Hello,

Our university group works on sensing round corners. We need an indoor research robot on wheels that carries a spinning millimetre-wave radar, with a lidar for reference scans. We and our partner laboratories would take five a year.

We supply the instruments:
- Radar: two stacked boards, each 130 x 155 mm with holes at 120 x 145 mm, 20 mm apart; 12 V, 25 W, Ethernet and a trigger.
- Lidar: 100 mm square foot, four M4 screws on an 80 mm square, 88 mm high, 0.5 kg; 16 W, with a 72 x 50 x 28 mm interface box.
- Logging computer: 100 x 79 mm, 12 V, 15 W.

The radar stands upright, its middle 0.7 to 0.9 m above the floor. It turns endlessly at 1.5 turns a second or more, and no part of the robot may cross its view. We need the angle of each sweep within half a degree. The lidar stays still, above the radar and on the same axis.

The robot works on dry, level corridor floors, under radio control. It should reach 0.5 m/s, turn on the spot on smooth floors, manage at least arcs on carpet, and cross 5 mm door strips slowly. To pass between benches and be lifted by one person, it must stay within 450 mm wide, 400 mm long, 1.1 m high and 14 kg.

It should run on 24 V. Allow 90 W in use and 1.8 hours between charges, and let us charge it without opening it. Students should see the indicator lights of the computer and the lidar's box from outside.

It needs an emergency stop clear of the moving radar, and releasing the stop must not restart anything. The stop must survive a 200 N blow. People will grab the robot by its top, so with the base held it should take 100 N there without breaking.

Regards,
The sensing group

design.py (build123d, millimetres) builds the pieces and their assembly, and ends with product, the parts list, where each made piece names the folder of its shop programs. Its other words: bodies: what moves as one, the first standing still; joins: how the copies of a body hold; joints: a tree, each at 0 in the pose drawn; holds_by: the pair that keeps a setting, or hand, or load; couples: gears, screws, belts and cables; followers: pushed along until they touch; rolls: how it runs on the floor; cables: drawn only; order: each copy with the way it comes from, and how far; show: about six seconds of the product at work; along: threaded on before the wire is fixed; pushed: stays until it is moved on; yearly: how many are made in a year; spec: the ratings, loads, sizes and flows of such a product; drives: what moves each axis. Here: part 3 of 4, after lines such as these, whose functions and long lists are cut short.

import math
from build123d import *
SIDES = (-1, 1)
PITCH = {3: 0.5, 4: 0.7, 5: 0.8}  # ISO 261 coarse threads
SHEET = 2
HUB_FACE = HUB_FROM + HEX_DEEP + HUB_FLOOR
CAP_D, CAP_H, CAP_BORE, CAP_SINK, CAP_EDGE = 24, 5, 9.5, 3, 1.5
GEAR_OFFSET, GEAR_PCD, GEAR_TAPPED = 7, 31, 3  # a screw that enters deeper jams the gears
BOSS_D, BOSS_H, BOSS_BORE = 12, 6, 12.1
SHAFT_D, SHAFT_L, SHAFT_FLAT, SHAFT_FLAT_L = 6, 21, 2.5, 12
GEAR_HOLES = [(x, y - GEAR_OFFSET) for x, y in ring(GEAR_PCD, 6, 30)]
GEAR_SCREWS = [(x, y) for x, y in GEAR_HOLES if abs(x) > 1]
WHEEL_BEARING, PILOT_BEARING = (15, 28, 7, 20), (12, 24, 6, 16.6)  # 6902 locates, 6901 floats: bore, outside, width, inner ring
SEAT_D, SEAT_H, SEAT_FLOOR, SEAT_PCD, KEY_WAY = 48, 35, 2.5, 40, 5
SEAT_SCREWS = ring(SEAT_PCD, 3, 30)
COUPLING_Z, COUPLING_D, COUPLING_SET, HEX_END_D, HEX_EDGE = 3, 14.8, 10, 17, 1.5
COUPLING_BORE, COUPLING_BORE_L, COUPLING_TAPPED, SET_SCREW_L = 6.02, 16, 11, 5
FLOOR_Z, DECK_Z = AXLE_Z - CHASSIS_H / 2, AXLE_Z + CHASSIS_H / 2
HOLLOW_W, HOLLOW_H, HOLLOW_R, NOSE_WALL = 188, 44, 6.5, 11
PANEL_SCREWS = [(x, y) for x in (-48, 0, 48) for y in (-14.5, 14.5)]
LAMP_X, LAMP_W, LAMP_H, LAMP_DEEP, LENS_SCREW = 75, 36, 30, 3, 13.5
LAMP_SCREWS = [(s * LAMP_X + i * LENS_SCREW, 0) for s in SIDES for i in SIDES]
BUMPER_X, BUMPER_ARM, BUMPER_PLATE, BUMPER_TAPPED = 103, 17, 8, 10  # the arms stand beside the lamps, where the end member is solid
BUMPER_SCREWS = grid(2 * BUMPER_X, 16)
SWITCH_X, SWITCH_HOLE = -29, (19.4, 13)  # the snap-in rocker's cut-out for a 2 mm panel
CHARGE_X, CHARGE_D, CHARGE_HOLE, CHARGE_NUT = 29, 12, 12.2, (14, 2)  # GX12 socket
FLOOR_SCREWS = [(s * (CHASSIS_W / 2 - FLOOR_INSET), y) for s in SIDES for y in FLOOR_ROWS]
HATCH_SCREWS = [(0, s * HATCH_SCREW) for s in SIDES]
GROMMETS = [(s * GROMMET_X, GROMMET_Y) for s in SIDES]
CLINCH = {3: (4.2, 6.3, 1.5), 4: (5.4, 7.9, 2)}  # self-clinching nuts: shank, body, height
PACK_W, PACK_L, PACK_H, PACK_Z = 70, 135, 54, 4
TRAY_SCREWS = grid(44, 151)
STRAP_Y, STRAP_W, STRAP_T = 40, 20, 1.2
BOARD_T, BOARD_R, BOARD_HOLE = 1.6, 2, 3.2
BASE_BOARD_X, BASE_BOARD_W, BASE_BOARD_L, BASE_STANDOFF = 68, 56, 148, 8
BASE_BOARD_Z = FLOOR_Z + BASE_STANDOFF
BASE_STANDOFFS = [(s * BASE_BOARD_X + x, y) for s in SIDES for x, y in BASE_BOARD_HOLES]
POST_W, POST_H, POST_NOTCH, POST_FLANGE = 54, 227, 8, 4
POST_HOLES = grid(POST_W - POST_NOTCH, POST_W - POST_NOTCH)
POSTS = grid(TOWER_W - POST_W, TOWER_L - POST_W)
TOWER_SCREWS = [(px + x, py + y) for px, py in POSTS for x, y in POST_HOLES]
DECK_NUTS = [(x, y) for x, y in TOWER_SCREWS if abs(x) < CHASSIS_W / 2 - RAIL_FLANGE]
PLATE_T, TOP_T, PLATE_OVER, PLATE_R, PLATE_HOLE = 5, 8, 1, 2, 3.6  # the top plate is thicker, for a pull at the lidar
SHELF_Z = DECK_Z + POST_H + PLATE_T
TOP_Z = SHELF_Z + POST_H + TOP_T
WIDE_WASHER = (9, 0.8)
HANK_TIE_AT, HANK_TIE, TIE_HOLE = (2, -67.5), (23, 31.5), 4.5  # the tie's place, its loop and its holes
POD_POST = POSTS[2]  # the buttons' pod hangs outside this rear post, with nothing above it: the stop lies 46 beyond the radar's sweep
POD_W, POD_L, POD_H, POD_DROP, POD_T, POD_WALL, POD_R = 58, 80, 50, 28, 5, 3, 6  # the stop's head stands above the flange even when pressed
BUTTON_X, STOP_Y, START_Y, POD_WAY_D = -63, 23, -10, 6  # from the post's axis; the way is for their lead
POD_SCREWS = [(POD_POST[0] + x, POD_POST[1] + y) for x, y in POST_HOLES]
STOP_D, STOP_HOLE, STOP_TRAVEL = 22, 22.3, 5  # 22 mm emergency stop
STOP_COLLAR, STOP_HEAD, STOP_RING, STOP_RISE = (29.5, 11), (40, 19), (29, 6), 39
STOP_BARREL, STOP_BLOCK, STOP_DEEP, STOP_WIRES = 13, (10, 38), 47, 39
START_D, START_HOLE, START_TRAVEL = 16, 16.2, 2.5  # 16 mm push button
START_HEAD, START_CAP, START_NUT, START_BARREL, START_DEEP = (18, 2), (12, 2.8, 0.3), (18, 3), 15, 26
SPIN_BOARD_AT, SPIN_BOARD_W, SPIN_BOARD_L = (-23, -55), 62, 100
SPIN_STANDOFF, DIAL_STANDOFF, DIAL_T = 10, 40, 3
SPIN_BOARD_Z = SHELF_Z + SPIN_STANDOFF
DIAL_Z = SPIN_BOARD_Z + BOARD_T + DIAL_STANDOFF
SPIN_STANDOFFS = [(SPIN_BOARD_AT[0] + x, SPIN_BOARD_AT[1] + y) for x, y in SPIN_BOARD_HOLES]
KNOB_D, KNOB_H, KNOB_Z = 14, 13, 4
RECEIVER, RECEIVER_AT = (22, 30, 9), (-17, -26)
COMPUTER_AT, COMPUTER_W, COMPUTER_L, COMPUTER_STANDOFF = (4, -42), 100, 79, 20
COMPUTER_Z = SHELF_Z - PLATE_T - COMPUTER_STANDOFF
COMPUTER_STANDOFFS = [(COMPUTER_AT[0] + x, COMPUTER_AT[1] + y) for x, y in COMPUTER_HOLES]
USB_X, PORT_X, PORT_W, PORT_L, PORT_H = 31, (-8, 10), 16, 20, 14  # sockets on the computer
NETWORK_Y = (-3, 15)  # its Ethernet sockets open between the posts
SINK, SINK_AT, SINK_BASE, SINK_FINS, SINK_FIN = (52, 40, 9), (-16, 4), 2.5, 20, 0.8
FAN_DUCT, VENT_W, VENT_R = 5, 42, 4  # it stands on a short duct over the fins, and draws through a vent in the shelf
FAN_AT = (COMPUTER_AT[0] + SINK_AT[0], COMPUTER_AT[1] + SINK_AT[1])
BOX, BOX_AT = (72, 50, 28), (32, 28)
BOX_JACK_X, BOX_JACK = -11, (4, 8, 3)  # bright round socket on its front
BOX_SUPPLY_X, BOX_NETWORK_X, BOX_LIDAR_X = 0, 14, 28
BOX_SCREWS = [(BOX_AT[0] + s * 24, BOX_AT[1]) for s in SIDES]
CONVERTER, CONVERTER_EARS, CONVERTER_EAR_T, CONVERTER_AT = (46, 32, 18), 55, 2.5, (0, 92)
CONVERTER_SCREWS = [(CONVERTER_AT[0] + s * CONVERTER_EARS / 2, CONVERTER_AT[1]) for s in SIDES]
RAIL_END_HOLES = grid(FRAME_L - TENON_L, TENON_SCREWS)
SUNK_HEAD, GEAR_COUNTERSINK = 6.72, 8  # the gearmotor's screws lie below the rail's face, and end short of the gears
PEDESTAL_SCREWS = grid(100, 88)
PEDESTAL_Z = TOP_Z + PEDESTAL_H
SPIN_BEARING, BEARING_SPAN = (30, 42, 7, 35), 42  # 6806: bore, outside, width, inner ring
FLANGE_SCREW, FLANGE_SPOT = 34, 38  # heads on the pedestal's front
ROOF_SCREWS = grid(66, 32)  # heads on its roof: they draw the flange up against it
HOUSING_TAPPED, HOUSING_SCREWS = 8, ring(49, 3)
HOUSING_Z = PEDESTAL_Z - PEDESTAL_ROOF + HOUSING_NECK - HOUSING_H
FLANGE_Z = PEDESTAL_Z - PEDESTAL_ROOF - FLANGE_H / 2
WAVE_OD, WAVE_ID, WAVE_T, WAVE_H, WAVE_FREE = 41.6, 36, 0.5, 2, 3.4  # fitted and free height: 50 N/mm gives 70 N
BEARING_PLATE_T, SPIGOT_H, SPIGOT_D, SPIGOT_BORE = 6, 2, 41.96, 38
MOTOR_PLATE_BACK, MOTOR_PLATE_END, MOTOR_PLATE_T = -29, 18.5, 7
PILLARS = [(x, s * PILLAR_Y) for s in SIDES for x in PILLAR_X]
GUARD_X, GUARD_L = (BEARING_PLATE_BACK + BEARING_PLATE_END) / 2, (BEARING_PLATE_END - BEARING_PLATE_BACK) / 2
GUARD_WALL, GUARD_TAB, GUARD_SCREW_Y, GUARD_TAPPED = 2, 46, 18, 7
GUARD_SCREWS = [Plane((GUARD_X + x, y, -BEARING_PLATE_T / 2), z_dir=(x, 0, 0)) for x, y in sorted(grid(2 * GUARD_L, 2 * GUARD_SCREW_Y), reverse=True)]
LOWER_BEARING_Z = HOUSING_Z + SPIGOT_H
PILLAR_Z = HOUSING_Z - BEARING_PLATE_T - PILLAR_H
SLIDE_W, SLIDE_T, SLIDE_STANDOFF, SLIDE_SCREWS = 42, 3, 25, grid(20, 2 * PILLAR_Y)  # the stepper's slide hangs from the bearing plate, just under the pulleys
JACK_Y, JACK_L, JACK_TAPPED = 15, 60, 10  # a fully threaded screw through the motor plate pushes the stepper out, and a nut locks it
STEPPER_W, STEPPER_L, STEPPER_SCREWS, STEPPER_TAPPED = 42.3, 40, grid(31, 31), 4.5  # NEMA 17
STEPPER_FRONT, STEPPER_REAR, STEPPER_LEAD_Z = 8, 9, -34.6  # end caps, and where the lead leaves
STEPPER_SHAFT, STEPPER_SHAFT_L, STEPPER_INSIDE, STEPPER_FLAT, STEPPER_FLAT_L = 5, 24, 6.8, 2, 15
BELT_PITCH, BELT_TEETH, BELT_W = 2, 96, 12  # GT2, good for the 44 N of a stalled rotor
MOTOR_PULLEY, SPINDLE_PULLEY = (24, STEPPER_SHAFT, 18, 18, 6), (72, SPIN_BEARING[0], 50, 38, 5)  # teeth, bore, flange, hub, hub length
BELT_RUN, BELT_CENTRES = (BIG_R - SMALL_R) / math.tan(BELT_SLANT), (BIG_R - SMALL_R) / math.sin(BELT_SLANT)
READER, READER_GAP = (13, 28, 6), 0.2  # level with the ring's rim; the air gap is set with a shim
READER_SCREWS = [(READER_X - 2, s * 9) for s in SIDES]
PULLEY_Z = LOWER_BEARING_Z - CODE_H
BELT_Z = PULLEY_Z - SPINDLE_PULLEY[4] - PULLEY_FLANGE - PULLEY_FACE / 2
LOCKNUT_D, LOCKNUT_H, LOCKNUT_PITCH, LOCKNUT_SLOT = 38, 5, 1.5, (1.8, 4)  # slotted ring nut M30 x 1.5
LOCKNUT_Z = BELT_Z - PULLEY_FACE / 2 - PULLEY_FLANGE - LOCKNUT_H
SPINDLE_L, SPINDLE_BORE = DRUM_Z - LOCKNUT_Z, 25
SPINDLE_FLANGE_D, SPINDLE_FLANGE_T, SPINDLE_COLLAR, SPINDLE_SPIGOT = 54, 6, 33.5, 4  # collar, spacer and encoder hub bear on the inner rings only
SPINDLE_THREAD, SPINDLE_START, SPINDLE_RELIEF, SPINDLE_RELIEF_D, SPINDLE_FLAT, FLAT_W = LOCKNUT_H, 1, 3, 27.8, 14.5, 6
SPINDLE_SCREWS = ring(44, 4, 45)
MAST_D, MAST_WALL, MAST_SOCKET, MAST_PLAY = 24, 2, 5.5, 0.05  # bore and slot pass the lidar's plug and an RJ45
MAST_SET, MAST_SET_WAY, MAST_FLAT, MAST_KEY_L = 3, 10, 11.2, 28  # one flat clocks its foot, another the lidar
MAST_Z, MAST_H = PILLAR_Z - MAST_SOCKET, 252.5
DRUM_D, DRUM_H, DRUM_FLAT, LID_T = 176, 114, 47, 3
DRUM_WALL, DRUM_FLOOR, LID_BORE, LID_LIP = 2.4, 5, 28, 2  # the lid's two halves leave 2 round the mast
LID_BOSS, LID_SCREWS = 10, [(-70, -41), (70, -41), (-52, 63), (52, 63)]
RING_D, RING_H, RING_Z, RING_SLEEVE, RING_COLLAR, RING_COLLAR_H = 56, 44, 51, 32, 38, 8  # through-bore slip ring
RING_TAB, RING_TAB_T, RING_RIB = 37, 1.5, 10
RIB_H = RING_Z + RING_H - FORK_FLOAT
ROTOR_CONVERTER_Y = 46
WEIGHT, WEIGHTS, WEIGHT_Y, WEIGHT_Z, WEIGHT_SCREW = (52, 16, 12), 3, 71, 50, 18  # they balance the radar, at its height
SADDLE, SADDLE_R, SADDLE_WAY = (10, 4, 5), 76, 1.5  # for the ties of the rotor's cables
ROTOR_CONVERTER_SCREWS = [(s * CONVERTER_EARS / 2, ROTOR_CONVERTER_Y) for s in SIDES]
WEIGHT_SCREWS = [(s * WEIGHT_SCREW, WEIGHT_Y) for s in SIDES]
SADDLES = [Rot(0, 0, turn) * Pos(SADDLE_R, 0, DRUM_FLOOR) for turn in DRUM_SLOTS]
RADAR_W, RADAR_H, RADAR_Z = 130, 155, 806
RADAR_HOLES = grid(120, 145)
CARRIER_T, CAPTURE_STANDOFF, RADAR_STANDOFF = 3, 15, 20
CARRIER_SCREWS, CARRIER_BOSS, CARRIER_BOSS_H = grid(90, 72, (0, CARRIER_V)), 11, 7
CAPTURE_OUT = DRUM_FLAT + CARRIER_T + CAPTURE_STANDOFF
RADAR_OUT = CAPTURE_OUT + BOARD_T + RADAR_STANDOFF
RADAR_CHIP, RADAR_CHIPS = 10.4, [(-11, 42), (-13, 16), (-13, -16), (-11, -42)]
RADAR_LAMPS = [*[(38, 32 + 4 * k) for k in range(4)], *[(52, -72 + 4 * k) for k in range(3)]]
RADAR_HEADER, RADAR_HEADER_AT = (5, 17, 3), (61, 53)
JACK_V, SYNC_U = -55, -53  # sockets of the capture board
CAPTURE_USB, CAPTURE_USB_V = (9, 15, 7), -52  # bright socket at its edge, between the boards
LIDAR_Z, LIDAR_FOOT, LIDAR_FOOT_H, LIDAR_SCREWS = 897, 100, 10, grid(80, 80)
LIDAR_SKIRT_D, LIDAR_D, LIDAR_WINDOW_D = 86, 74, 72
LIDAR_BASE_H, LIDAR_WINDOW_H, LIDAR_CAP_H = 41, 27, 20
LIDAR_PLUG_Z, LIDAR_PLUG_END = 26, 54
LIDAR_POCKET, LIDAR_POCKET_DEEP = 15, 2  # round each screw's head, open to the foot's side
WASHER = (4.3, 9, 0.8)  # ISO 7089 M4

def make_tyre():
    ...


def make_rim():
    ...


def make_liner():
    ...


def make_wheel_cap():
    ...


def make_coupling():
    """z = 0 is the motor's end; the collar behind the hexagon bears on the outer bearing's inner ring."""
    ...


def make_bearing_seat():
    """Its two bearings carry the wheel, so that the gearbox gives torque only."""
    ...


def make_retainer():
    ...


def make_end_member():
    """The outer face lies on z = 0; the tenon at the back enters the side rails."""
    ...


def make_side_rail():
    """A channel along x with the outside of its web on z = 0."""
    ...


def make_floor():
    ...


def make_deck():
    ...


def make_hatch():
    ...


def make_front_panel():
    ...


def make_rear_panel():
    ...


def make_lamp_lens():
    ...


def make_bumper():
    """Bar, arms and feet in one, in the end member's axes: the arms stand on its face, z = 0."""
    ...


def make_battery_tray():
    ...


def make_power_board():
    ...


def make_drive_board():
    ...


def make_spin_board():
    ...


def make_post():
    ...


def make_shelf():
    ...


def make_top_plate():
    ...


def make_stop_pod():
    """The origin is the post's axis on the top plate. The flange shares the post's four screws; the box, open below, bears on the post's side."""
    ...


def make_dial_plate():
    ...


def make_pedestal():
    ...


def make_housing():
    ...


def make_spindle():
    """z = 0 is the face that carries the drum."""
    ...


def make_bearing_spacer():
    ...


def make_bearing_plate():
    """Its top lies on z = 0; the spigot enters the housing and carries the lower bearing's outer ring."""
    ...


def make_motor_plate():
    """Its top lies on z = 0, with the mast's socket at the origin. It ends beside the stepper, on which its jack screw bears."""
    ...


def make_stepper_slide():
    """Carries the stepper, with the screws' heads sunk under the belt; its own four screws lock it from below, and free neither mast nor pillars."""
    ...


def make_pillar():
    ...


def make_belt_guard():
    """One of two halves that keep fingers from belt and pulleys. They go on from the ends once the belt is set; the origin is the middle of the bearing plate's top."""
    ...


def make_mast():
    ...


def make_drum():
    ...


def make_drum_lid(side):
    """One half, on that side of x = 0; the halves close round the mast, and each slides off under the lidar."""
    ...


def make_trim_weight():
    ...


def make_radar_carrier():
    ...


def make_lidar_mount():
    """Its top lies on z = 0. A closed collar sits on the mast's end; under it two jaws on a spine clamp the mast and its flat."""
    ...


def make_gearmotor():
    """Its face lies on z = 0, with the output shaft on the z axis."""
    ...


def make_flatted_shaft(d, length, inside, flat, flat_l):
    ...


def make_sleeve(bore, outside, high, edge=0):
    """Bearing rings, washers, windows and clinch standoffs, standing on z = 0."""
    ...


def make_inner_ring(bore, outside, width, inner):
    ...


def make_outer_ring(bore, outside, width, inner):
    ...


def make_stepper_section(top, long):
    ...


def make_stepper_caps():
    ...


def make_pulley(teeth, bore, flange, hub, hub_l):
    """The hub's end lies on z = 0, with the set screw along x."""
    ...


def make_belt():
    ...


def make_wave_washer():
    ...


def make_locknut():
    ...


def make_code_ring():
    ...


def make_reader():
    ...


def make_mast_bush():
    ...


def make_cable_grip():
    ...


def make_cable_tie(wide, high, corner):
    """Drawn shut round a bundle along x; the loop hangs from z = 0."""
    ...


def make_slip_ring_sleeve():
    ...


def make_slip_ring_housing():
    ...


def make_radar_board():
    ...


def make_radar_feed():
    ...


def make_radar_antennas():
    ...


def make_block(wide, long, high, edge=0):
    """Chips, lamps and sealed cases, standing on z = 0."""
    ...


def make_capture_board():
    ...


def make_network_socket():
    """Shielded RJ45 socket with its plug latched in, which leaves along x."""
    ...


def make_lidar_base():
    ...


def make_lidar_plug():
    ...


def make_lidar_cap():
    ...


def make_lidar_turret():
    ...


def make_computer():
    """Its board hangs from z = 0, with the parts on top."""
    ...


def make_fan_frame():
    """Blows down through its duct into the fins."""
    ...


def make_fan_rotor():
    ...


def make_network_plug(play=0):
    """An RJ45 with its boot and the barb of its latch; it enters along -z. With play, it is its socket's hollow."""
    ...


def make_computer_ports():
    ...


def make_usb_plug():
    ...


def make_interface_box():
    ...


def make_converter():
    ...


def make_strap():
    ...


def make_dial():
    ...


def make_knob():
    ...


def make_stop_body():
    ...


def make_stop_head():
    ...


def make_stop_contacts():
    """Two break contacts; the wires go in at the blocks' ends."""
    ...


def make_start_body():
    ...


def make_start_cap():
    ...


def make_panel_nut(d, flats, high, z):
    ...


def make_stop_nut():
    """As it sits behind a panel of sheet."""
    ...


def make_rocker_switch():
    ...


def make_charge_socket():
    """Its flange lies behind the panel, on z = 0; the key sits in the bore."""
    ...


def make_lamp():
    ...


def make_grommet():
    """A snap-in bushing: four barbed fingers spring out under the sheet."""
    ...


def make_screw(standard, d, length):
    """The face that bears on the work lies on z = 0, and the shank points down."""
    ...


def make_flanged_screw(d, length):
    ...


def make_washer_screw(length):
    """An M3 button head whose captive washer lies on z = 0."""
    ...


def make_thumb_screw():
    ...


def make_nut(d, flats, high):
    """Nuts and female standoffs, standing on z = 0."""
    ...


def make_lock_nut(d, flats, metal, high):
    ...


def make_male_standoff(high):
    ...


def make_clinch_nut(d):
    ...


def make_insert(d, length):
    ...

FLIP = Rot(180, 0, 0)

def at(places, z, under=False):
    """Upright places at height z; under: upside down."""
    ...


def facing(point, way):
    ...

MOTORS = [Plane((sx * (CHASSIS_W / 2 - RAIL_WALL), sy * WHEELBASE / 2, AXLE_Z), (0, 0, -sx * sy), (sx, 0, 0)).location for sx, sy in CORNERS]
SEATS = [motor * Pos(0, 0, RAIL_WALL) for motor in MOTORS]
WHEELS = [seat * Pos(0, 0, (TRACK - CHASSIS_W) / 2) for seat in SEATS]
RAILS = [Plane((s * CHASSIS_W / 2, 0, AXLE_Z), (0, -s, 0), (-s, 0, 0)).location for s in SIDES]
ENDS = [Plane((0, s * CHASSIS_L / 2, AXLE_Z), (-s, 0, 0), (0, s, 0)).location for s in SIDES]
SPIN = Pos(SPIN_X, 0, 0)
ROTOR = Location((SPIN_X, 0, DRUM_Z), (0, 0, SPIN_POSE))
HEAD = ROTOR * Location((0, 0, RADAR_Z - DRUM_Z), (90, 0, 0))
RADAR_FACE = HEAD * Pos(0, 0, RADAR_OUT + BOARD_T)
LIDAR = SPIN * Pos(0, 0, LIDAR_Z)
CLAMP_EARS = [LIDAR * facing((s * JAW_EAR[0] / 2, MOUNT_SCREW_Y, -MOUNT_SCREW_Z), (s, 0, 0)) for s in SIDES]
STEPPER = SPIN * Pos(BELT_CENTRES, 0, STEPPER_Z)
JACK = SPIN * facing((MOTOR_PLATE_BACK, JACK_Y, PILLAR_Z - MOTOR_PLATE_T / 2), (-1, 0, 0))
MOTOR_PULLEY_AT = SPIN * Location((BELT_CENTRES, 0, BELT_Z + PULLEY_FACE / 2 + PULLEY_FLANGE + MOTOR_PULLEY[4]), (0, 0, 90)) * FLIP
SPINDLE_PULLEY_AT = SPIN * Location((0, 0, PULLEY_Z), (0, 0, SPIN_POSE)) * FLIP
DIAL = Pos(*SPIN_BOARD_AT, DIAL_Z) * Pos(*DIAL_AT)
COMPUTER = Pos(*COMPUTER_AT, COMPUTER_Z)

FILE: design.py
FAN = Pos(*FAN_AT, COMPUTER_Z + SINK[2] + FAN_DUCT)
BOX_FACE = Location((BOX_AT[0], BOX_AT[1] - BOX[1] / 2, SHELF_Z + BOX[2] / 2), (90, 0, 0))
NETWORK_PLUGS = [*[COMPUTER * Plane((COMPUTER_W / 2, y, PORT_H / 2), (0, 1, 0), (1, 0, 0)).location for y in NETWORK_Y], BOX_FACE * Pos(BOX_NETWORK_X, 0)]
POD = Pos(*POD_POST, TOP_Z)
STOP_BUTTON, START_BUTTON = POD * Pos(BUTTON_X, STOP_Y, -POD_DROP), POD * Location((BUTTON_X, START_Y, -POD_DROP), (0, 0, 90))
TRAPS = [Location((px + x, py + y), (0, 0, math.degrees(math.atan2(y, x)))) * FLIP for px, py in POSTS for x, y in POST_HOLES]

if __name__ == "__main__":
    tyre, rim, liner, cap, coupling = make_tyre(), make_rim(), make_liner(), make_wheel_cap(), make_coupling()
    seat, retainer, gearmotor = make_bearing_seat(), make_retainer(), make_gearmotor()
    output_shaft = make_flatted_shaft(SHAFT_D, SHAFT_L, BOSS_H - 0.1, SHAFT_FLAT, SHAFT_FLAT_L)
    member, rail, lens, lamp, post = make_end_member(), make_side_rail(), make_lamp_lens(), make_lamp(), make_post()
    wheel_inner, wheel_outer = make_inner_ring(*WHEEL_BEARING), make_outer_ring(*WHEEL_BEARING)
    pilot_inner, pilot_outer = make_inner_ring(*PILOT_BEARING), make_outer_ring(*PILOT_BEARING)
    spin_inner, spin_outer = make_inner_ring(*SPIN_BEARING), make_outer_ring(*SPIN_BEARING)
    pillar, weight, converter, strap, grommet = make_pillar(), make_trim_weight(), make_converter(), make_strap(), make_grommet()
    chip, radar_lamp, thumb_screw = make_block(RADAR_CHIP, RADAR_CHIP, 1.2), make_block(7, 2, 1), make_thumb_screw()
    button = {size: make_screw("ISO7380", *size) for size in ((3, 6), (3, 8), (3, 10), (3, 18), (4, 10), (4, 12))}
    socket = {size: make_screw("ISO4762", *size) for size in ((3, 6), (3, 12), (3, 40), (3, JACK_L), (4, 16), (4, 25), (4, 45), (5, 16))}
    grub = {size: make_screw("ISO4026", *size) for size in ((3, 4), (3, 6), (4, SET_SCREW_L), (4, 6))}
    washered = {length: make_washer_screw(length) for length in (8, 10, 14, 20, 25)}
    roof_screw, network_plug = make_flanged_screw(4, 16), make_network_plug()
    sunk, washer = make_screw("ISO10642", 3, 6), make_sleeve(*WASHER)
    rotor_tie = make_cable_tie(SADDLE[1] + 0.2, SADDLE[2] - SADDLE_WAY + 4.2, SADDLE[1] / 2)
    nut, clinch_3, clinch_4 = make_lock_nut(3, 5.5, 2.4, 4), make_clinch_nut(3), make_clinch_nut(4)
    insert_3, insert_4, long_insert_4, insert_5 = make_insert(3, 4), make_insert(4, 5), make_insert(4, 8), make_insert(5, 8)
    flanged_4, flanged_5, clinch_standoff = make_flanged_screw(4, 10), make_flanged_screw(5, 16), make_sleeve(3, CLINCH[3][0], BASE_STANDOFF)
    short_standoff, long_standoff, capture_standoff = (make_nut(3, 5.5, high) for high in (SPIN_STANDOFF, COMPUTER_STANDOFF, CAPTURE_STANDOFF))
    dial_standoff, radar_standoff, slide_standoff = (make_male_standoff(high) for high in (DIAL_STANDOFF, RADAR_STANDOFF, SLIDE_STANDOFF))
    guard, bumper = make_belt_guard(), make_bumper()

    assembly = Compound(children=[
        *[place * member for place in ENDS],  # End member
        *[place * rail for place in RAILS],  # Side rail
        *[place * hole * button[4, 12] for place in RAILS for hole in at(RAIL_END_HOLES, 0, True)],  # Frame screw
        Pos(0, 0, FLOOR_Z) * make_floor(),  # Floor-1
        *[place * button[3, 6] for place in at(FLOOR_SCREWS, FLOOR_Z, True)],  # Floor screw
        Pos(0, 0, DECK_Z - SHEET) * make_deck(),  # Deck-1
        *[place * clinch_3 for place in at(DECK_NUTS, DECK_Z - SHEET, True)],  # Deck nut
        *[place * clinch_4 for place in at(HATCH_SCREWS, DECK_Z - SHEET, True)],  # Hatch nut
        *[place * grommet for place in at(GROMMETS, DECK_Z)],  # Grommet
        Pos(0, 0, DECK_Z) * make_hatch(),  # Hatch-1
        *[place * thumb_screw for place in at(HATCH_SCREWS, DECK_Z + SHEET)],  # Thumb screw
        ENDS[0] * Pos(0, 0, -SHEET) * make_front_panel(),  # Front panel-1
        ENDS[1] * Pos(0, 0, -SHEET) * make_rear_panel(),  # Rear panel-1
        *[end * place * button[3, 8] for end in ENDS for place in at(PANEL_SCREWS, 0)],  # Panel screw
        *[end * Pos(s * LAMP_X, 0, -LAMP_DEEP) * lens for end in ENDS for s in SIDES],  # Lamp lens
        *[end * place * button[3, 8] for end in ENDS for place in at(LAMP_SCREWS, SHEET - LAMP_DEEP)],  # Lens screw
        *[end * Pos(s * LAMP_X, 0, -NOSE_WALL - 1) * lamp for end in ENDS for s in SIDES],  # Lamp
        ENDS[1] * Pos(SWITCH_X, 0) * make_rocker_switch(),  # Main switch-1
        ENDS[1] * Pos(CHARGE_X, 0, -SHEET) * make_charge_socket(),  # Charge socket-1
        ENDS[1] * Pos(CHARGE_X, 0, -SHEET) * make_panel_nut(CHARGE_D, *CHARGE_NUT, SHEET),  # Socket nut-1
        *[end * bumper for end in ENDS],  # Bumper
        *[end * place * socket[4, 16] for end in ENDS for place in at(BUMPER_SCREWS, BUMPER_PLATE)],  # Bumper screw

        *[place * gearmotor for place in MOTORS],  # Gearmotor
        *[place * output_shaft for place in MOTORS],  # Gearmotor shaft
        *[place * hole * sunk for place in SEATS for hole in at(GEAR_SCREWS, (SUNK_HEAD - GEAR_COUNTERSINK) / 2)],  # Gearmotor screw
        *[place * seat for place in SEATS],  # Bearing seat
        *[place * Pos(0, 0, COUPLING_Z) * pilot_outer for place in SEATS],  # Pilot bearing outer ring
        *[place * Pos(0, 0, COUPLING_Z) * pilot_inner for place in SEATS],  # Pilot bearing inner ring
        *[place * Pos(0, 0, SEAT_H - WHEEL_BEARING[2]) * wheel_outer for place in SEATS],  # Wheel bearing outer ring
        *[place * Pos(0, 0, SEAT_H - WHEEL_BEARING[2]) * wheel_inner for place in SEATS],  # Wheel bearing inner ring
        *[place * Pos(0, 0, SEAT_H) * retainer for place in SEATS],  # Retainer
        *[place * hole * socket[3, 40] for place in SEATS for hole in at(SEAT_SCREWS, SEAT_H + SHEET)],  # Seat screw
        *[place * Pos(0, 0, COUPLING_Z) * coupling for place in SEATS],  # Coupling
        *[place * facing((0, SHAFT_FLAT + SET_SCREW_L, COUPLING_Z + COUPLING_SET), (0, 1, 0)) * grub[4, SET_SCREW_L] for place in SEATS],  # Coupling screw
        *[place * facing((-SHAFT_D / 2 - SET_SCREW_L, 0, COUPLING_Z + COUPLING_SET), (-1, 0, 0)) * grub[4, SET_SCREW_L] for place in SEATS],  # Coupling lock screw
        *[place * rim for place in WHEELS],  # Rim
        *[place * liner for place in WHEELS],  # Liner
        *[place * tyre for place in WHEELS],  # Tyre
        *[place * Pos(0, 0, HUB_FACE) * cap for place in WHEELS],  # Wheel cap
        *[place * Pos(0, 0, HUB_FACE + CAP_H - CAP_SINK) * socket[5, 16] for place in WHEELS],  # Wheel screw

        Pos(0, 0, FLOOR_Z + SHEET) * make_battery_tray(),  # Battery tray-1
        *[place * insert_3 for place in at(TRAY_SCREWS, FLOOR_Z + SHEET, True)],  # Tray insert
        *[place * button[3, 6] for place in at(TRAY_SCREWS, FLOOR_Z, True)],  # Tray screw
        Pos(0, 0, FLOOR_Z + SHEET + PACK_Z) * make_block(PACK_W, PACK_L, PACK_H, 4),  # Battery-1
        *[Pos(0, s * STRAP_Y, FLOOR_Z + SHEET) * strap for s in SIDES],  # Strap
        *[place * clinch_standoff for place in at(BASE_STANDOFFS, FLOOR_Z)],  # Clinch standoff
        Pos(-BASE_BOARD_X, 0, BASE_BOARD_Z) * make_drive_board(),  # Drive board-1
        Pos(BASE_BOARD_X, 0, BASE_BOARD_Z) * make_power_board(),  # Power board-1
        *[place * button[3, 6] for place in at(BASE_STANDOFFS, BASE_BOARD_Z + BOARD_T)],  # Board screw

        *[place * post for z in (DECK_Z, SHELF_Z) for place in at(POSTS, z)],  # Post
        *[place * button[3, 10] for place in at(TOWER_SCREWS, DECK_Z + POST_FLANGE)],  # Foot screw
        Pos(0, 0, SHELF_Z - PLATE_T) * make_shelf(),  # Shelf-1
        *[place * button[3, 18] for place in at(TOWER_SCREWS, SHELF_Z + POST_FLANGE)],  # Shelf screw
        *[Pos(0, 0, SHELF_Z - PLATE_T - POST_FLANGE) * trap * nut for trap in TRAPS],  # Shelf nut
        Pos(0, 0, TOP_Z - TOP_T) * make_top_plate(),  # Top plate-1
        *[place * washered[20] for place in at([screw for screw in TOWER_SCREWS if screw not in POD_SCREWS], TOP_Z)],  # Top screw
        POD * make_stop_pod(),  # Stop pod-1
        *[place * washered[25] for place in at(POD_SCREWS, TOP_Z + POD_T)],  # Stop pod screw
        *[Pos(0, 0, TOP_Z - TOP_T - POST_FLANGE) * trap * nut for trap in TRAPS],  # Top nut
        STOP_BUTTON * make_stop_body(),  # Stop button body-1
        STOP_BUTTON * make_stop_head(),  # Stop button head-1
        STOP_BUTTON * Pos(0, 0, SHEET - POD_T) * make_stop_nut(),  # Stop button nut-1
        STOP_BUTTON * make_stop_contacts(),  # Stop button contacts-1
        START_BUTTON * make_start_body(),  # Start button body-1
        START_BUTTON * make_start_cap(),  # Start button cap-1
        START_BUTTON * Pos(0, 0, SHEET - POD_T) * make_panel_nut(START_D, *START_NUT, -SHEET - START_NUT[1]),  # Start button nut-1
        Pos(*HANK_TIE_AT, TOP_Z) * make_cable_tie(*HANK_TIE, 3),  # Hank tie-1

        *[place * short_standoff for place in at(SPIN_STANDOFFS, SHELF_Z)],  # Spin board standoff
        *[place * washered[10] for place in at(SPIN_STANDOFFS + BOX_SCREWS, SHELF_Z - PLATE_T, True) + at(COMPUTER_STANDOFFS, SHELF_Z)],  # Instrument screw
        Pos(*SPIN_BOARD_AT, SPIN_BOARD_Z) * make_spin_board(),  # Spin board-1
        *[place * dial_standoff for place in at(SPIN_STANDOFFS, SPIN_BOARD_Z + BOARD_T)],  # Dial standoff
        Pos(*SPIN_BOARD_AT, DIAL_Z) * make_dial_plate(),  # Dial plate-1
        *[place * button[3, 8] for place in at(SPIN_STANDOFFS, DIAL_Z + DIAL_T)],  # Dial plate screw
        DIAL * make_dial(),  # Speed dial-1
        DIAL * make_flatted_shaft(6, 15, 0, 1.5, 7),  # Speed dial shaft-1
        DIAL * Pos(0, 0, DIAL_T) * make_nut(7, 10, 2),  # Speed dial nut-1
        DIAL * Pos(0, 0, KNOB_Z) * make_knob(),  # Knob-1
        Pos(*SPIN_BOARD_AT, DIAL_Z - RECEIVER[2]) * Pos(*RECEIVER_AT) * make_block(*RECEIVER, 1.5),  # Receiver-1
        *[place * long_standoff for place in at(COMPUTER_STANDOFFS, COMPUTER_Z)],  # Computer standoff
        COMPUTER * make_computer(),  # Computer-1
        COMPUTER * make_computer_ports(),  # Computer sockets-1
        FAN * make_fan_frame(),  # Computer fan-1
        FAN * make_fan_rotor(),  # Computer fan rotor-1
        *[place * button[3, 6] for place in at(COMPUTER_STANDOFFS, COMPUTER_Z - BOARD_T, True)],  # Computer screw
        COMPUTER * Location((USB_X, -COMPUTER_L / 2, PORT_H / 2), (90, 0, 0)) * make_usb_plug(),  # USB plug-1
        Pos(*BOX_AT, SHELF_Z) * make_interface_box(),  # Lidar interface-1
        BOX_FACE * Pos(BOX_JACK_X, 0) * make_sleeve(*BOX_JACK),  # Lidar interface socket-1
        *[place * network_plug for place in NETWORK_PLUGS],  # Network plug
        *[place * converter for place in (Pos(*CONVERTER_AT, SHELF_Z), ROTOR * Pos(0, ROTOR_CONVERTER_Y, DRUM_FLOOR))],  # Converter
        *[place * washered[14] for place in at(CONVERTER_SCREWS, SHELF_Z - PLATE_T, True)],  # Converter screw
        *[place * nut for place in at(CONVERTER_SCREWS, SHELF_Z + CONVERTER_EAR_T)],  # Converter nut

        Pos(0, 0, TOP_Z) * make_pedestal(),  # Pedestal-1
        *[place * insert_5 for place in at(PEDESTAL_SCREWS, TOP_Z, True)],  # Pedestal insert
        *[place * flanged_5 for place in at(PEDESTAL_SCREWS, TOP_Z - TOP_T, True)],  # Pedestal screw
        SPIN * Pos(0, 0, HOUSING_Z) * make_housing(),  # Spindle housing-1
        *[SPIN * facing((s * FLANGE_SCREW, -FLANGE_SPOT, FLANGE_Z), (0, -1, 0)) * button[4, 12] for s in SIDES],  # Housing screw

        *[SPIN * place * roof_screw for place in at(ROOF_SCREWS, PEDESTAL_Z)],  # Roof screw
        ROTOR * make_spindle(),  # Spindle-1
        ROTOR * Pos(0, 0, SPINDLE_SPIGOT) * make_mast_bush(),  # Mast bush-1
        SPIN * Pos(0, 0, LOWER_BEARING_Z + BEARING_SPAN + SPIN_BEARING[2]) * make_wave_washer(),  # Wave washer-1
        *[SPIN * Pos(0, 0, LOWER_BEARING_Z + z) * spin_outer for z in (BEARING_SPAN, 0)],  # Spindle bearing outer ring
        *[SPIN * Pos(0, 0, LOWER_BEARING_Z + z) * spin_inner for z in (BEARING_SPAN, 0)],  # Spindle bearing inner ring
        SPIN * Pos(0, 0, LOWER_BEARING_Z + SPIN_BEARING[2]) * make_bearing_spacer(),  # Bearing spacer-1
        SPIN * Pos(0, 0, HOUSING_Z) * make_bearing_plate(),  # Bearing plate-1
        *[SPIN * place * socket[3, 12] for place in at(HOUSING_SCREWS, HOUSING_Z - BEARING_PLATE_T, True)],  # Bearing plate screw
        SPIN * Pos(0, 0, PULLEY_Z) * make_code_ring(),  # Encoder ring-1
        SPIN * Pos(0, 0, HOUSING_Z - BEARING_PLATE_T) * make_reader(),  # Encoder reader-1
        *[SPIN * place * button[3, 10] for place in at(READER_SCREWS, HOUSING_Z - BEARING_PLATE_T - READER[2], True)],  # Reader screw
        SPINDLE_PULLEY_AT * make_pulley(*SPINDLE_PULLEY),  # Spindle pulley-1
        MOTOR_PULLEY_AT * make_pulley(*MOTOR_PULLEY),  # Motor pulley-1
        SPINDLE_PULLEY_AT * facing((SPINDLE_FLAT + 4, 0, SPINDLE_PULLEY[4] / 2), (1, 0, 0)) * grub[3, 4],  # Pulley screw-1
        MOTOR_PULLEY_AT * facing((STEPPER_FLAT + 4, 0, MOTOR_PULLEY[4] / 2), (1, 0, 0)) * grub[3, 4],  # Pulley screw-2
        SPIN * Pos(0, 0, BELT_Z) * make_belt(),  # Belt-1
        SPIN * Pos(0, 0, LOCKNUT_Z) * make_locknut(),  # Locknut-1
        *[SPIN * place * pillar for place in at(PILLARS, PILLAR_Z)],  # Pillar
        *[SPIN * Location((GUARD_X, 0, HOUSING_Z), (0, 0, turn)) * guard for turn in (0, 180)],  # Belt guard
        *[SPIN * Pos(0, 0, HOUSING_Z) * hole.offset(GUARD_WALL).location * button[3, 8] for hole in GUARD_SCREWS],  # Guard screw
        SPIN * Pos(0, 0, PILLAR_Z) * make_motor_plate(),  # Motor plate-1
        *[SPIN * place * socket[4, 45] for place in at(PILLARS, PILLAR_Z - MOTOR_PLATE_T, True)],  # Pillar screw
        SPIN * Pos(0, 0, MAST_Z) * make_mast(),  # Mast-1
        SPIN * facing((-MAST_FLAT - 6, 0, PILLAR_Z - MAST_SET), (-1, 0, 0)) * grub[3, 6],  # Mast screw-1
        SPIN * Pos(0, 0, PILLAR_Z - MOTOR_PLATE_T) * make_cable_grip(),  # Cable grip-1
        STEPPER * Rot(0, 0, 90) * make_stepper_caps(),  # Stepper-1
        STEPPER * make_stepper_section(-STEPPER_FRONT, STEPPER_L - STEPPER_FRONT - STEPPER_REAR),  # Stepper stator-1
        STEPPER * make_flatted_shaft(STEPPER_SHAFT, STEPPER_SHAFT_L, STEPPER_INSIDE, STEPPER_FLAT, STEPPER_FLAT_L),  # Stepper shaft-1
        STEPPER * make_stepper_slide(),  # Stepper slide-1
        *[STEPPER * place * sunk for place in at(STEPPER_SCREWS, SLIDE_T)],  # Stepper screw
        *[STEPPER * place * slide_standoff for place in at(SLIDE_SCREWS, SLIDE_T + SLIDE_STANDOFF, True)],  # Slide standoff
        *[STEPPER * place * washered[8] for place in at(SLIDE_SCREWS, 0, True)],  # Slide screw
        JACK * Pos(0, 0, JACK_L + MOTOR_PLATE_BACK - BELT_CENTRES + STEPPER_W / 2) * socket[3, JACK_L],  # Jack screw-1
        JACK * make_nut(3, 5.5, 2.4),  # Jack nut-1

        ROTOR * make_drum(),  # Drum-1
        *[ROTOR * place * flanged_4 for place in at(SPINDLE_SCREWS, DRUM_FLOOR)],  # Drum screw
        *[ROTOR * place * insert_3 for place in at(LID_SCREWS, DRUM_H - LID_T) + at([(0, -RING_TAB)], RIB_H) + at(ROTOR_CONVERTER_SCREWS, DRUM_FLOOR)],  # Drum insert
        *[ROTOR * place * long_insert_4 for place in at(WEIGHT_SCREWS, WEIGHT_Z)],  # Weight insert
        *[HEAD * place * insert_4 for place in at(CARRIER_SCREWS, DRUM_FLAT)],  # Carrier insert
        *[ROTOR * place * button[3, 6] for place in at(ROTOR_CONVERTER_SCREWS, DRUM_FLOOR + CONVERTER_EAR_T)],  # Rotor screw
        ROTOR * Pos(0, -RING_TAB, RIB_H) * socket[3, 6],  # Fork screw-1
        *[ROTOR * Pos(0, WEIGHT_Y, WEIGHT_Z + k * WEIGHT[2]) * weight for k in range(WEIGHTS)],  # Trim weight
        *[ROTOR * place * socket[4, 45] for place in at(WEIGHT_SCREWS, WEIGHT_Z + WEIGHTS * WEIGHT[2])],  # Weight screw
        *[ROTOR * place * Pos(0, 0, SADDLE_WAY) * FLIP * rotor_tie for place in SADDLES],  # Rotor tie
        ROTOR * Location((0, 0, RING_Z), (0, 0, -90)) * make_slip_ring_sleeve(),  # Slip ring sleeve-1
        ROTOR * Pos(0, 0, RING_Z) * make_slip_ring_housing(),  # Slip ring housing-1
        ROTOR * facing((0, (MAST_PLAY - MAST_D) / 2 - 6, RING_Z - RING_COLLAR_H / 2), (0, -1, 0)) * grub[4, 6],  # Slip ring screw-1
        ROTOR * Pos(0, 0, DRUM_H - LID_T) * make_drum_lid(1),  # Drum lid-1
        ROTOR * Pos(0, 0, DRUM_H - LID_T) * make_drum_lid(-1),  # Drum lid mirrored-1
        *[ROTOR * place * button[3, 8] for place in at(LID_SCREWS, DRUM_H)],  # Lid screw
        HEAD * Pos(0, 0, DRUM_FLAT) * make_radar_carrier(),  # Radar carrier-1
        *[HEAD * place * button[4, 10] for place in at(CARRIER_SCREWS, DRUM_FLAT + CARRIER_T)],  # Carrier screw
        *[HEAD * place * capture_standoff for place in at(RADAR_HOLES, DRUM_FLAT + CARRIER_T)],  # Capture standoff
        *[HEAD * place * button[3, 8] for place in at(RADAR_HOLES, DRUM_FLAT, True)],  # Standoff screw
        HEAD * Pos(0, 0, CAPTURE_OUT) * make_capture_board(),  # Capture board-1
        HEAD * Pos(RADAR_W / 2, JACK_V, CAPTURE_OUT) * make_network_socket(),  # Network socket-1
        HEAD * Pos((RADAR_W - CAPTURE_USB[0]) / 2, CAPTURE_USB_V, CAPTURE_OUT + BOARD_T) * make_block(*CAPTURE_USB),  # Capture USB socket-1
        *[HEAD * place * radar_standoff for place in at(RADAR_HOLES, CAPTURE_OUT + BOARD_T)],  # Radar standoff
        HEAD * Pos(0, 0, RADAR_OUT) * make_radar_board(),  # Radar board-1
        RADAR_FACE * make_radar_feed(),  # Radar feed laminate-1
        RADAR_FACE * make_radar_antennas(),  # Radar antennas-1
        RADAR_FACE * Pos(*RADAR_HEADER_AT) * make_block(*RADAR_HEADER),  # Radar header-1
        *[RADAR_FACE * place * chip for place in at(RADAR_CHIPS, 0)],  # Radar chip
        *[RADAR_FACE * place * radar_lamp for place in at(RADAR_LAMPS, 0)],  # Radar indicator
        *[RADAR_FACE * place * button[3, 6] for place in at(RADAR_HOLES, 0)],  # Radar screw

        LIDAR * make_lidar_mount(),  # Lidar mount-1
        *[place * washer for place in CLAMP_EARS],  # Clamp washer
        CLAMP_EARS[1] * Pos(0, 0, WASHER[2]) * socket[4, 25],  # Clamp screw-1
        CLAMP_EARS[0] * Pos(0, 0, WASHER[2]) * make_lock_nut(4, 7, 3.2, 5),  # Clamp nut-1
        *[LIDAR * place * insert_4 for place in at(LIDAR_SCREWS, 0)],  # Mount insert
        LIDAR * make_lidar_base(),  # Lidar base-1
        LIDAR * Pos(0, 0, LIDAR_BASE_H) * make_lidar_turret(),  # Lidar turret-1
        LIDAR * Pos(0, 0, LIDAR_BASE_H) * make_sleeve(LIDAR_WINDOW_D - 4, LIDAR_WINDOW_D, LIDAR_WINDOW_H),  # Lidar window-1
        LIDAR * Pos(0, 0, LIDAR_BASE_H + LIDAR_WINDOW_H) * make_lidar_cap(),  # Lidar cap-1
        LIDAR * facing((0, LIDAR_D / 2 - 3, LIDAR_PLUG_Z), (0, 1, 0)) * make_lidar_plug(),  # Lidar plug-1
        *[LIDAR * place * socket[4, 16] for place in at(LIDAR_SCREWS, LIDAR_FOOT_H - LIDAR_POCKET_DEEP)],  # Lidar screw
    ])


# ---------------------------------------------------------------- product


def each(name, last, first=1):
    return [f"{name}-{k}" for k in range(first, last + 1)]


def part_of(name, count, k):
    """The k-th set, from 1, of count copies."""
    return each(name, k * count, (k - 1) * count + 1)


def made(folder, material, finish, **more):
    return {"folder": folder, "material": material, "finish": finish, **more}


def unit(name, material, finish, grams, **more):
    return {"bought": name, "material": material, "finish": finish, "grams": grams, **more}


def thread(d, start, end, male=False, pitch=None):
    return {"male": male, "d": d, "pitch": pitch or PITCH[d], "from": start, "to": end}


def put(copies, way=(0, 0, 1), travel=30):
    return {"put": [copies] if isinstance(copies, str) else copies, "from": list(way), "travel": travel}


def group(name, steps, way=(0, 0, 1), travel=30):
    return [{"group": name, "steps": steps}, put("@" + name, way, travel)]


def standoff(high, male):
    threads = [thread(3, [0, 0, high], [0, 0, high - 7]), thread(3, [0, 0, 0], [0, 0, -6], True)] if male else [thread(3, [0, 0, 0], [0, 0, high])]
    return unit(f"hexagon standoff M3 x {high}, {'male' if male else 'female'}-female, brass", "brass", "nickel", round(0.2 * high, 1), threads=threads)


def flanged_screw(d, length, grams):
    return unit(f"flanged button head screw M{d} x {length}, ISO 7380-2", "steel", "blackened steel", grams, threads=[thread(d, [0, 0, 0], [0, 0, -length], True)])


def washer_screw(length):
    return unit(f"button head screw M3 x {length} with captive washer {WIDE_WASHER[0]} x {WIDE_WASHER[1]}, ISO 10644", "stainless steel 304", "stainless steel", round(0.6 + 0.045 * length, 1),
                threads=[thread(3, [0, 0, 0], [0, 0, WIDE_WASHER[1] - length], True)])


def pulley(teeth, bore, flange, hub, hub_l, grams):
    return unit(f"timing pulley GT2, {teeth} teeth, {BELT_W} mm belt, bore {bore}", "aluminium 6061", "aluminium", grams, threads=[thread(3, [bore / 2, 0, hub_l / 2], [hub / 2, 0, hub_l / 2])])


GEARMOTOR = "gear motor 37 mm with long can, 24 V, 56:1, 80 rpm, 1 N m, 2 A peak, with encoder"
WHEEL = "ready-glued wheel 140 x 76 with block tread and foam liner, 17 mm hexagon"
STEPPER_NAME = "NEMA stepper motor 17, 42 x 40, D shaft 5, 0.42 N m"
WHEEL_BEARING_NAME, PILOT_BEARING_NAME = "deep groove ball bearing 6902-2RS, 15 x 28 x 7", "deep groove ball bearing 6901-2RS, 12 x 24 x 6"
SPIN_BEARING_NAME = "deep groove ball bearing 6806-2Z, 30 x 42 x 7"
ENCODER = "magnetic encoder ring and reader 40, bore 30, absolute 18 bit, 5 V"
SLIP_RING = "through-bore slip ring, bore 24, 2 x 5 A, 2 signal rings and gigabit Ethernet"
RADAR = "four-chip cascade radar module, 77 to 81 GHz, with capture board, 12 V 25 W"
LIDAR_NAME = "spinning lidar with brushless scan motor, 64 beams, 10 Hz, 24 V (9 to 34) 16 W"
COMPUTER_NAME = "single-board computer 100 x 79 with heat sink and 40 mm fan with brushless motor, two Ethernet ports, 12 V 15 W"
DIAL_NAME = "rotary potentiometer 16 mm, 10k linear, D shaft 15, M7"
STOP = "emergency stop button 22 mm, 40 mm head, twist release, 2 NC"
START = "panel push button 16 mm, momentary, flush, 3 A"
CHARGE = "GX aviation connector, 12 mm panel socket, 2 pins, 125 V, 5 A"
INTERFACE = "interface box for the lidar, 24 V, Ethernet"
ALLOY, SHEET_ALLOY = "aluminium 6061-T6", "aluminium 5052-H32"
CHARCOAL, BLACK, ANODISED, GRAPHITE, JET = "#3a3a3e paint", "#1b1b1d paint", "#1c1c1e anodised", "#393b42 plastic", "#1f2022 plastic"
BRIGHT = ("Panel screw", "Lens screw", "Foot screw", "Shelf screw", "Housing screw", "Radar screw", "Lidar screw")
SCREWS = {
    "ISO7380 M3x6": ("Floor screw", "Tray screw", "Board screw", "Computer screw", "Rotor screw", "Radar screw"),
    "ISO7380 M3x8": ("Panel screw", "Lens screw", "Dial plate screw", "Lid screw", "Standoff screw", "Guard screw"),
    "ISO7380 M3x10": ("Foot screw", "Reader screw"),
    "ISO7380 M3x18": ("Shelf screw",),
    "ISO7380 M4x10": ("Carrier screw",),
    "ISO7380 M4x12": ("Frame screw", "Housing screw"),
    "ISO4762 M3x6": ("Fork screw",),
    "ISO4762 M3x12": ("Bearing plate screw",),
    "ISO4762 M3x40": ("Seat screw",),
    "ISO4762 M4x16": ("Lidar screw", "Bumper screw"),
    "ISO4762 M4x25": ("Clamp screw",),
    "ISO4762 M4x45": ("Pillar screw", "Weight screw"),
    "ISO4762 M5x16": ("Wheel screw",),
    "ISO10642 M3x6": ("Stepper screw", "Gearmotor screw"),
    "ISO4026 M3x4": ("Pulley screw",),
    "ISO4026 M3x6": ("Mast screw",),
    "ISO4026 M4x5": ("Coupling screw", "Coupling lock screw"),
    "ISO4026 M4x6": ("Slip ring screw",),
    "ISO4032 M3": ("Jack nut",),
    "ISO10511 M3": ("Shelf nut", "Top nut", "Converter nut"),
    "ISO10511 M4": ("Clamp nut",),
    "ISO7089 M4": ("Clamp washer",),
    "INSERT M3x4": ("Tray insert", "Drum insert"),
    "INSERT M4x5": ("Carrier insert", "Mount insert"),
    "INSERT M4x8": ("Weight insert",),
    "INSERT M5x8": ("Pedestal insert",),
    "CLINCH M3": ("Deck nut",),
    "CLINCH M4": ("Hatch nut",),
    "STANDOFF M3x8": ("Clinch standoff",),
}

PIECES = {
    "End member": made("end_member", ALLOY, CHARCOAL),
    "Side rail": made("side_rail", "aluminium 6063-T6", CHARCOAL),
    "Floor": made("floor", SHEET_ALLOY, BLACK),
    "Deck": made("deck", SHEET_ALLOY, BLACK),
    "Hatch": made("hatch", SHEET_ALLOY, BLACK),
    "Front panel": made("front_panel", SHEET_ALLOY, BLACK),
    "Rear panel": made("rear_panel", SHEET_ALLOY, BLACK),
    "Lamp lens": made("lamp_lens", "acrylic", "clear"),
    "Bumper": made("bumper", "PA12", GRAPHITE),
    "Bearing seat": made("bearing_seat", ALLOY, ANODISED),
    "Retainer": made("retainer", SHEET_ALLOY, ANODISED),
    "Coupling": made("coupling", "free-cutting steel 11SMnPb30", "blackened steel"),
    "Wheel cap": made("wheel_cap", ALLOY, "aluminium"),
    "Battery tray": made("battery_tray", "PETG", JET),
    "Power board": made("power_board", "FR4", "green plastic"),
    "Drive board": made("drive_board", "FR4", "green plastic"),
    "Spin board": made("spin_board", "FR4", "green plastic"),
    "Post": made("post", "PA12", GRAPHITE),
    "Shelf": made("shelf", "acrylic", "clear"),
    "Top plate": made("top_plate", "acrylic", "clear"),
    "Stop pod": made("stop_pod", "PA12", GRAPHITE),
    "Dial plate": made("dial_plate", "acrylic", "clear"),
    "Pedestal": made("pedestal", "PETG", JET),
    "Spindle housing": made("housing", ALLOY, ANODISED),
    "Spindle": made("spindle", "free-cutting steel 11SMnPb30", "blackened steel", threads=[thread(SPIN_BEARING[0], [0, 0, -SPINDLE_L], [0, 0, SPINDLE_THREAD - SPINDLE_L], True, LOCKNUT_PITCH)]),
    "Bearing spacer": made("bearing_spacer", ALLOY, "aluminium"),
    "Bearing plate": made("bearing_plate", ALLOY, "aluminium"),
    "Motor plate": made("motor_plate", ALLOY, "aluminium"),
    "Stepper slide": made("stepper_slide", SHEET_ALLOY, "aluminium"),
    "Pillar": made("pillar", ALLOY, "aluminium"),
    "Belt guard": made("belt_guard", "PA12", JET),
    "Mast": made("mast", ALLOY, ANODISED),
    "Drum": made("drum", "PETG", JET),
    "Drum lid": made("drum_lid", "PETG", JET),
    "Drum lid mirrored": made("drum_lid_mirrored", "PETG", JET),
    "Trim weight": made("trim_weight", "mild steel S235", "zinc steel"),
    "Radar carrier": made("radar_carrier", SHEET_ALLOY, ANODISED),
    "Lidar mount": made("lidar_mount", "PA12", JET),
    **{name: {"bought": size, **({"finish": "stainless steel"} if name in BRIGHT else {})} for size, names in SCREWS.items() for name in names},
    "Stop pod screw": washer_screw(25),
    "Top screw": washer_screw(20),
    "Converter screw": washer_screw(14),
    "Instrument screw": washer_screw(10),
    "Slide screw": washer_screw(8),
    "Jack screw": unit(f"socket cap screw M3 x {JACK_L}, fully threaded", "steel", "blackened steel", 3.2, threads=[thread(3, [0, 0, 0], [0, 0, -JACK_L], True)]),
    "Drum screw": flanged_screw(4, 10, 1.7),
    "Roof screw": flanged_screw(4, 16, 2.2),
    "Pedestal screw": flanged_screw(5, 16, 3.7),
    "Lamp": {"bought": "LED 5", "finish": "clear"},
    "Main switch": unit("rocker switch 21 x 15, snap-in, on-off, 10 A", "PA6", "black plastic", 4),
    "Charge socket": unit(CHARGE, "zinc alloy", "nickel", 6.1, threads=[thread(CHARGE_D, [0, 0, 0], [0, 0, 9.5], True, 1)]),
    "Socket nut": unit(CHARGE, "brass", "nickel", 1, threads=[thread(CHARGE_D, [0, 0, SHEET], [0, 0, SHEET + CHARGE_NUT[1]], pitch=1)]),
    "Stop button body": unit(STOP, "PA6", "yellow plastic", 14, threads=[thread(STOP_D, [0, 0, -STOP_BARREL], [0, 0, -0.5], True, 1.5)]),
    "Stop button head": unit(STOP, "PA6", "red plastic", 14),
    "Stop button nut": unit(STOP, "PA6", "grey plastic", 4, threads=[thread(STOP_D, [0, 0, -SHEET], [0, 0, -SHEET - STOP_RING[1]], pitch=1.5)]),
    "Stop button contacts": unit(STOP, "PA6", "black plastic", 28),
    "Start button body": unit(START, "stainless steel 304", "stainless steel", 13.7, threads=[thread(START_D, [0, 0, -START_BARREL], [0, 0, -0.5], True, 1)]),
    "Start button cap": unit(START, "stainless steel 304", "stainless steel", 2.3),
    "Start button nut": unit(START, "brass", "nickel", 2.4, threads=[thread(START_D, [0, 0, -SHEET], [0, 0, -SHEET - START_NUT[1]], pitch=1)]),
    "Grommet": unit("snap-in cable bushing for a 22 mm hole, bore 20, 2 mm panel", "PA6", "black plastic", 0.9, flexible=True),
    "Rim": unit(WHEEL, "PA6", JET, 125),
    "Liner": unit(WHEEL, "foam", "grey foam", 12),
    "Tyre": unit(WHEEL, "rubber NR", "#2e2d30 rubber", 150),
    "Thumb screw": unit("knurled thumb screw M4 x 8, low, head 16 x 3.5", "stainless steel 303", "stainless steel", 6, threads=[thread(4, [0, 0, 0], [0, 0, -8], True)]),
    "Gearmotor": unit(GEARMOTOR, "steel", "zinc steel", 260, threads=[thread(3, [x, y, 0], [x, y, -GEAR_TAPPED]) for x, y in GEAR_HOLES]),
    "Gearmotor shaft": unit(GEARMOTOR, "steel", "steel", 7),
    "Wheel bearing inner ring": unit(WHEEL_BEARING_NAME, "bearing steel 100Cr6", "steel", 7),
    "Wheel bearing outer ring": unit(WHEEL_BEARING_NAME, "bearing steel 100Cr6", "steel", 9),
    "Pilot bearing inner ring": unit(PILOT_BEARING_NAME, "bearing steel 100Cr6", "steel", 5),
    "Pilot bearing outer ring": unit(PILOT_BEARING_NAME, "bearing steel 100Cr6", "steel", 6),
    "Battery": unit("lithium-ion battery pack 24 V (29.4 full), 7.5 Ah, 180 Wh, with protection board and thermistor", "cells in PVC sleeve", "blue plastic", 1100),
    "Strap": unit("hook-and-loop battery strap 20 x 300", "fabric", "black fabric", 5, flexible=True),
    "Spin board standoff": standoff(SPIN_STANDOFF, False),
    "Computer standoff": standoff(COMPUTER_STANDOFF, False),
    "Dial standoff": standoff(DIAL_STANDOFF, True),
    "Slide standoff": standoff(SLIDE_STANDOFF, True),
    "Capture standoff": standoff(CAPTURE_STANDOFF, False),
    "Radar standoff": standoff(RADAR_STANDOFF, True),
    "Speed dial": unit(DIAL_NAME, "zinc steel", "zinc steel", 6.5, threads=[thread(7, [0, 0, 1], [0, 0, 7], True, 0.75)]),
    "Speed dial shaft": unit(DIAL_NAME, "aluminium", "aluminium", 1.2),
    "Speed dial nut": unit("panel nut M7 x 0.75", "brass", "nickel", 0.8, threads=[thread(7, [0, 0, 0], [0, 0, 2], pitch=0.75)]),
    "Knob": unit("fluted control knob 14 x 13 for a 6 mm D shaft", "aluminium", "aluminium", 3),
    "Receiver": unit("radio control receiver 2.4 GHz, 5 V", "ABS", "white plastic", 6),
    "Computer": unit(COMPUTER_NAME, "FR4 and aluminium", "#24302a plastic", 95),
    "Computer fan": unit(COMPUTER_NAME, "PBT-GF30", "black plastic", 9),
    "Computer fan rotor": unit(COMPUTER_NAME, "PBT-GF30", "black plastic", 5),
    "Computer sockets": unit(COMPUTER_NAME, "steel", "nickel", 25),
    "USB plug": unit("USB A plug on its cable", "PVC", "white plastic", 5),
    "Network plug": unit("RJ45 plug with latch and boot, on its cable", "PC", "black plastic", 3),
    "Lidar interface": unit(INTERFACE, "ABS", "#38363a plastic", 75, threads=[thread(3, [x - BOX_AT[0], 0, 0], [x - BOX_AT[0], 0, 7]) for x, _ in BOX_SCREWS]),
    "Lidar interface socket": unit(INTERFACE, "brass", "nickel", 1),
    "Converter": unit("potted step-down converter, 24 V to 12 V, 3 A", "aluminium and resin", "#2a2a2c paint", 55),
    "Spindle bearing inner ring": unit(SPIN_BEARING_NAME, "bearing steel 100Cr6", "steel", 11),
    "Spindle bearing outer ring": unit(SPIN_BEARING_NAME, "bearing steel 100Cr6", "steel", 15),
    "Wave washer": unit(f"wave spring washer for a 42 mm bearing, {WAVE_OD} x {WAVE_ID} x {WAVE_T}, free height {WAVE_FREE}", "spring steel", "bright steel", 1.4, flexible=True),
    "Mast bush": unit("flanged plain bush 24 x 27 x 10, flange 32, plastic", "filled PA6", "dark grey plastic", 2),
    "Cable grip": unit("slit rubber grommet for a 20 mm bore and four cables of 2 to 5 mm", "rubber", "black rubber", 2.6),
    "Hank tie": unit("cable tie 3.6 x 140, nylon, 180 N", "PA6", "black plastic", 0.5, flexible=True),
    "Rotor tie": unit("cable tie 3.6 x 140, nylon, 180 N", "PA6", "black plastic", 0.3, flexible=True),
    "Encoder ring": unit(ENCODER, "aluminium", "black magnetic rim on steel", 20),
    "Encoder reader": unit(ENCODER, "zinc", "zinc", 12),
    "Spindle pulley": pulley(*SPINDLE_PULLEY, 43),
    "Motor pulley": pulley(*MOTOR_PULLEY, 9.5),
    "Belt": unit(f"timing belt GT2, {BELT_W} wide, endless, {BELT_TEETH * BELT_PITCH} long, {BELT_TEETH} teeth", "rubber", "black rubber", 2.9, flexible=True),
    "Locknut": unit("slotted ring or lock nut M30x1.5, 6 slots, 38 x 5", "brass", "nickel", 17.8, threads=[thread(SPIN_BEARING[0], [0, 0, 0], [0, 0, LOCKNUT_H], pitch=LOCKNUT_PITCH)]),
    "Stepper": unit(STEPPER_NAME, "die-cast aluminium", "aluminium", 53.2, threads=[thread(3, [x, y, 0], [x, y, -STEPPER_TAPPED]) for x, y in STEPPER_SCREWS]),
    "Stepper stator": unit(STEPPER_NAME, "laminated steel", "black paint", 222.6),
    "Stepper shaft": unit(STEPPER_NAME, "stainless steel 303", "ground steel", 4.1),
    "Slip ring sleeve": unit(SLIP_RING, "aluminium", "aluminium", 55, threads=[thread(4, [MAST_D / 2, 0, -RING_COLLAR_H / 2], [RING_COLLAR / 2, 0, -RING_COLLAR_H / 2])]),
    "Slip ring housing": unit(SLIP_RING, "aluminium", "black paint", 115),
    "Capture board": unit(RADAR, "FR4", "#173d36 plastic", 140),
    "Network socket": unit(RADAR, "steel", "nickel", 8),
    "Capture USB socket": unit(RADAR, "steel", "nickel", 2),
    "Radar board": unit(RADAR, "FR4", "#d0203a plastic", 90),
    "Radar feed laminate": unit(RADAR, "ceramic-filled PTFE", "#b3a595 plastic", 3),
    "Radar antennas": unit(RADAR, "silvered copper", "#e6e4e0 paint", 2),
    "Radar header": unit(RADAR, "PA6", "white plastic", 0.4),
    "Radar chip": unit(RADAR, "epoxy", "black plastic", 0.3),
    "Radar indicator": unit(RADAR, "epoxy", "#ffb52e plastic", 0.05),
    "Lidar base": unit(LIDAR_NAME, "aluminium", "#d9dadc paint", 290),
    "Lidar turret": unit(LIDAR_NAME, "aluminium and glass", "black paint", 110),
    "Lidar window": unit(LIDAR_NAME, "PC", "#141416 plastic", 15),
    "Lidar cap": unit(LIDAR_NAME, "aluminium", "#d9dadc paint", 70),
    "Lidar plug": unit(LIDAR_NAME, "PA6", "black plastic", 8),
}

ON_WHEEL = ("Gearmotor shaft", "Pilot bearing inner ring", "Wheel bearing inner ring", "Coupling", "Coupling screw", "Coupling lock screw", "Rim", "Liner", "Tyre", "Wheel cap", "Wheel screw")
CAPTURE = ["Capture board-1", "Network socket-1", "Capture USB socket-1"]
RADAR_FRONT = ["Radar board-1", "Radar feed laminate-1", "Radar antennas-1", "Radar header-1", *each("Radar chip", 4), *each("Radar indicator", 7)]
ON_ROTOR = ["Spindle-1", "Mast bush-1", *each("Spindle bearing inner ring", 2), "Bearing spacer-1", "Encoder ring-1", "Spindle pulley-1", "Pulley screw-1", "Locknut-1",
            "Drum-1", *each("Drum screw", 4), *each("Drum insert", 7), *each("Weight insert", 2), *each("Carrier insert", 4), *each("Rotor screw", 2), "Fork screw-1",
            "Converter-2", *each("Trim weight", WEIGHTS), *each("Weight screw", 2), *each("Rotor tie", 2), "Drum lid-1", "Drum lid mirrored-1", *each("Lid screw", 4), "Radar carrier-1",
            *each("Carrier screw", 4), *each("Capture standoff", 4), *each("Standoff screw", 4), *CAPTURE, *each("Radar standoff", 4), *RADAR_FRONT, *each("Radar screw", 4)]
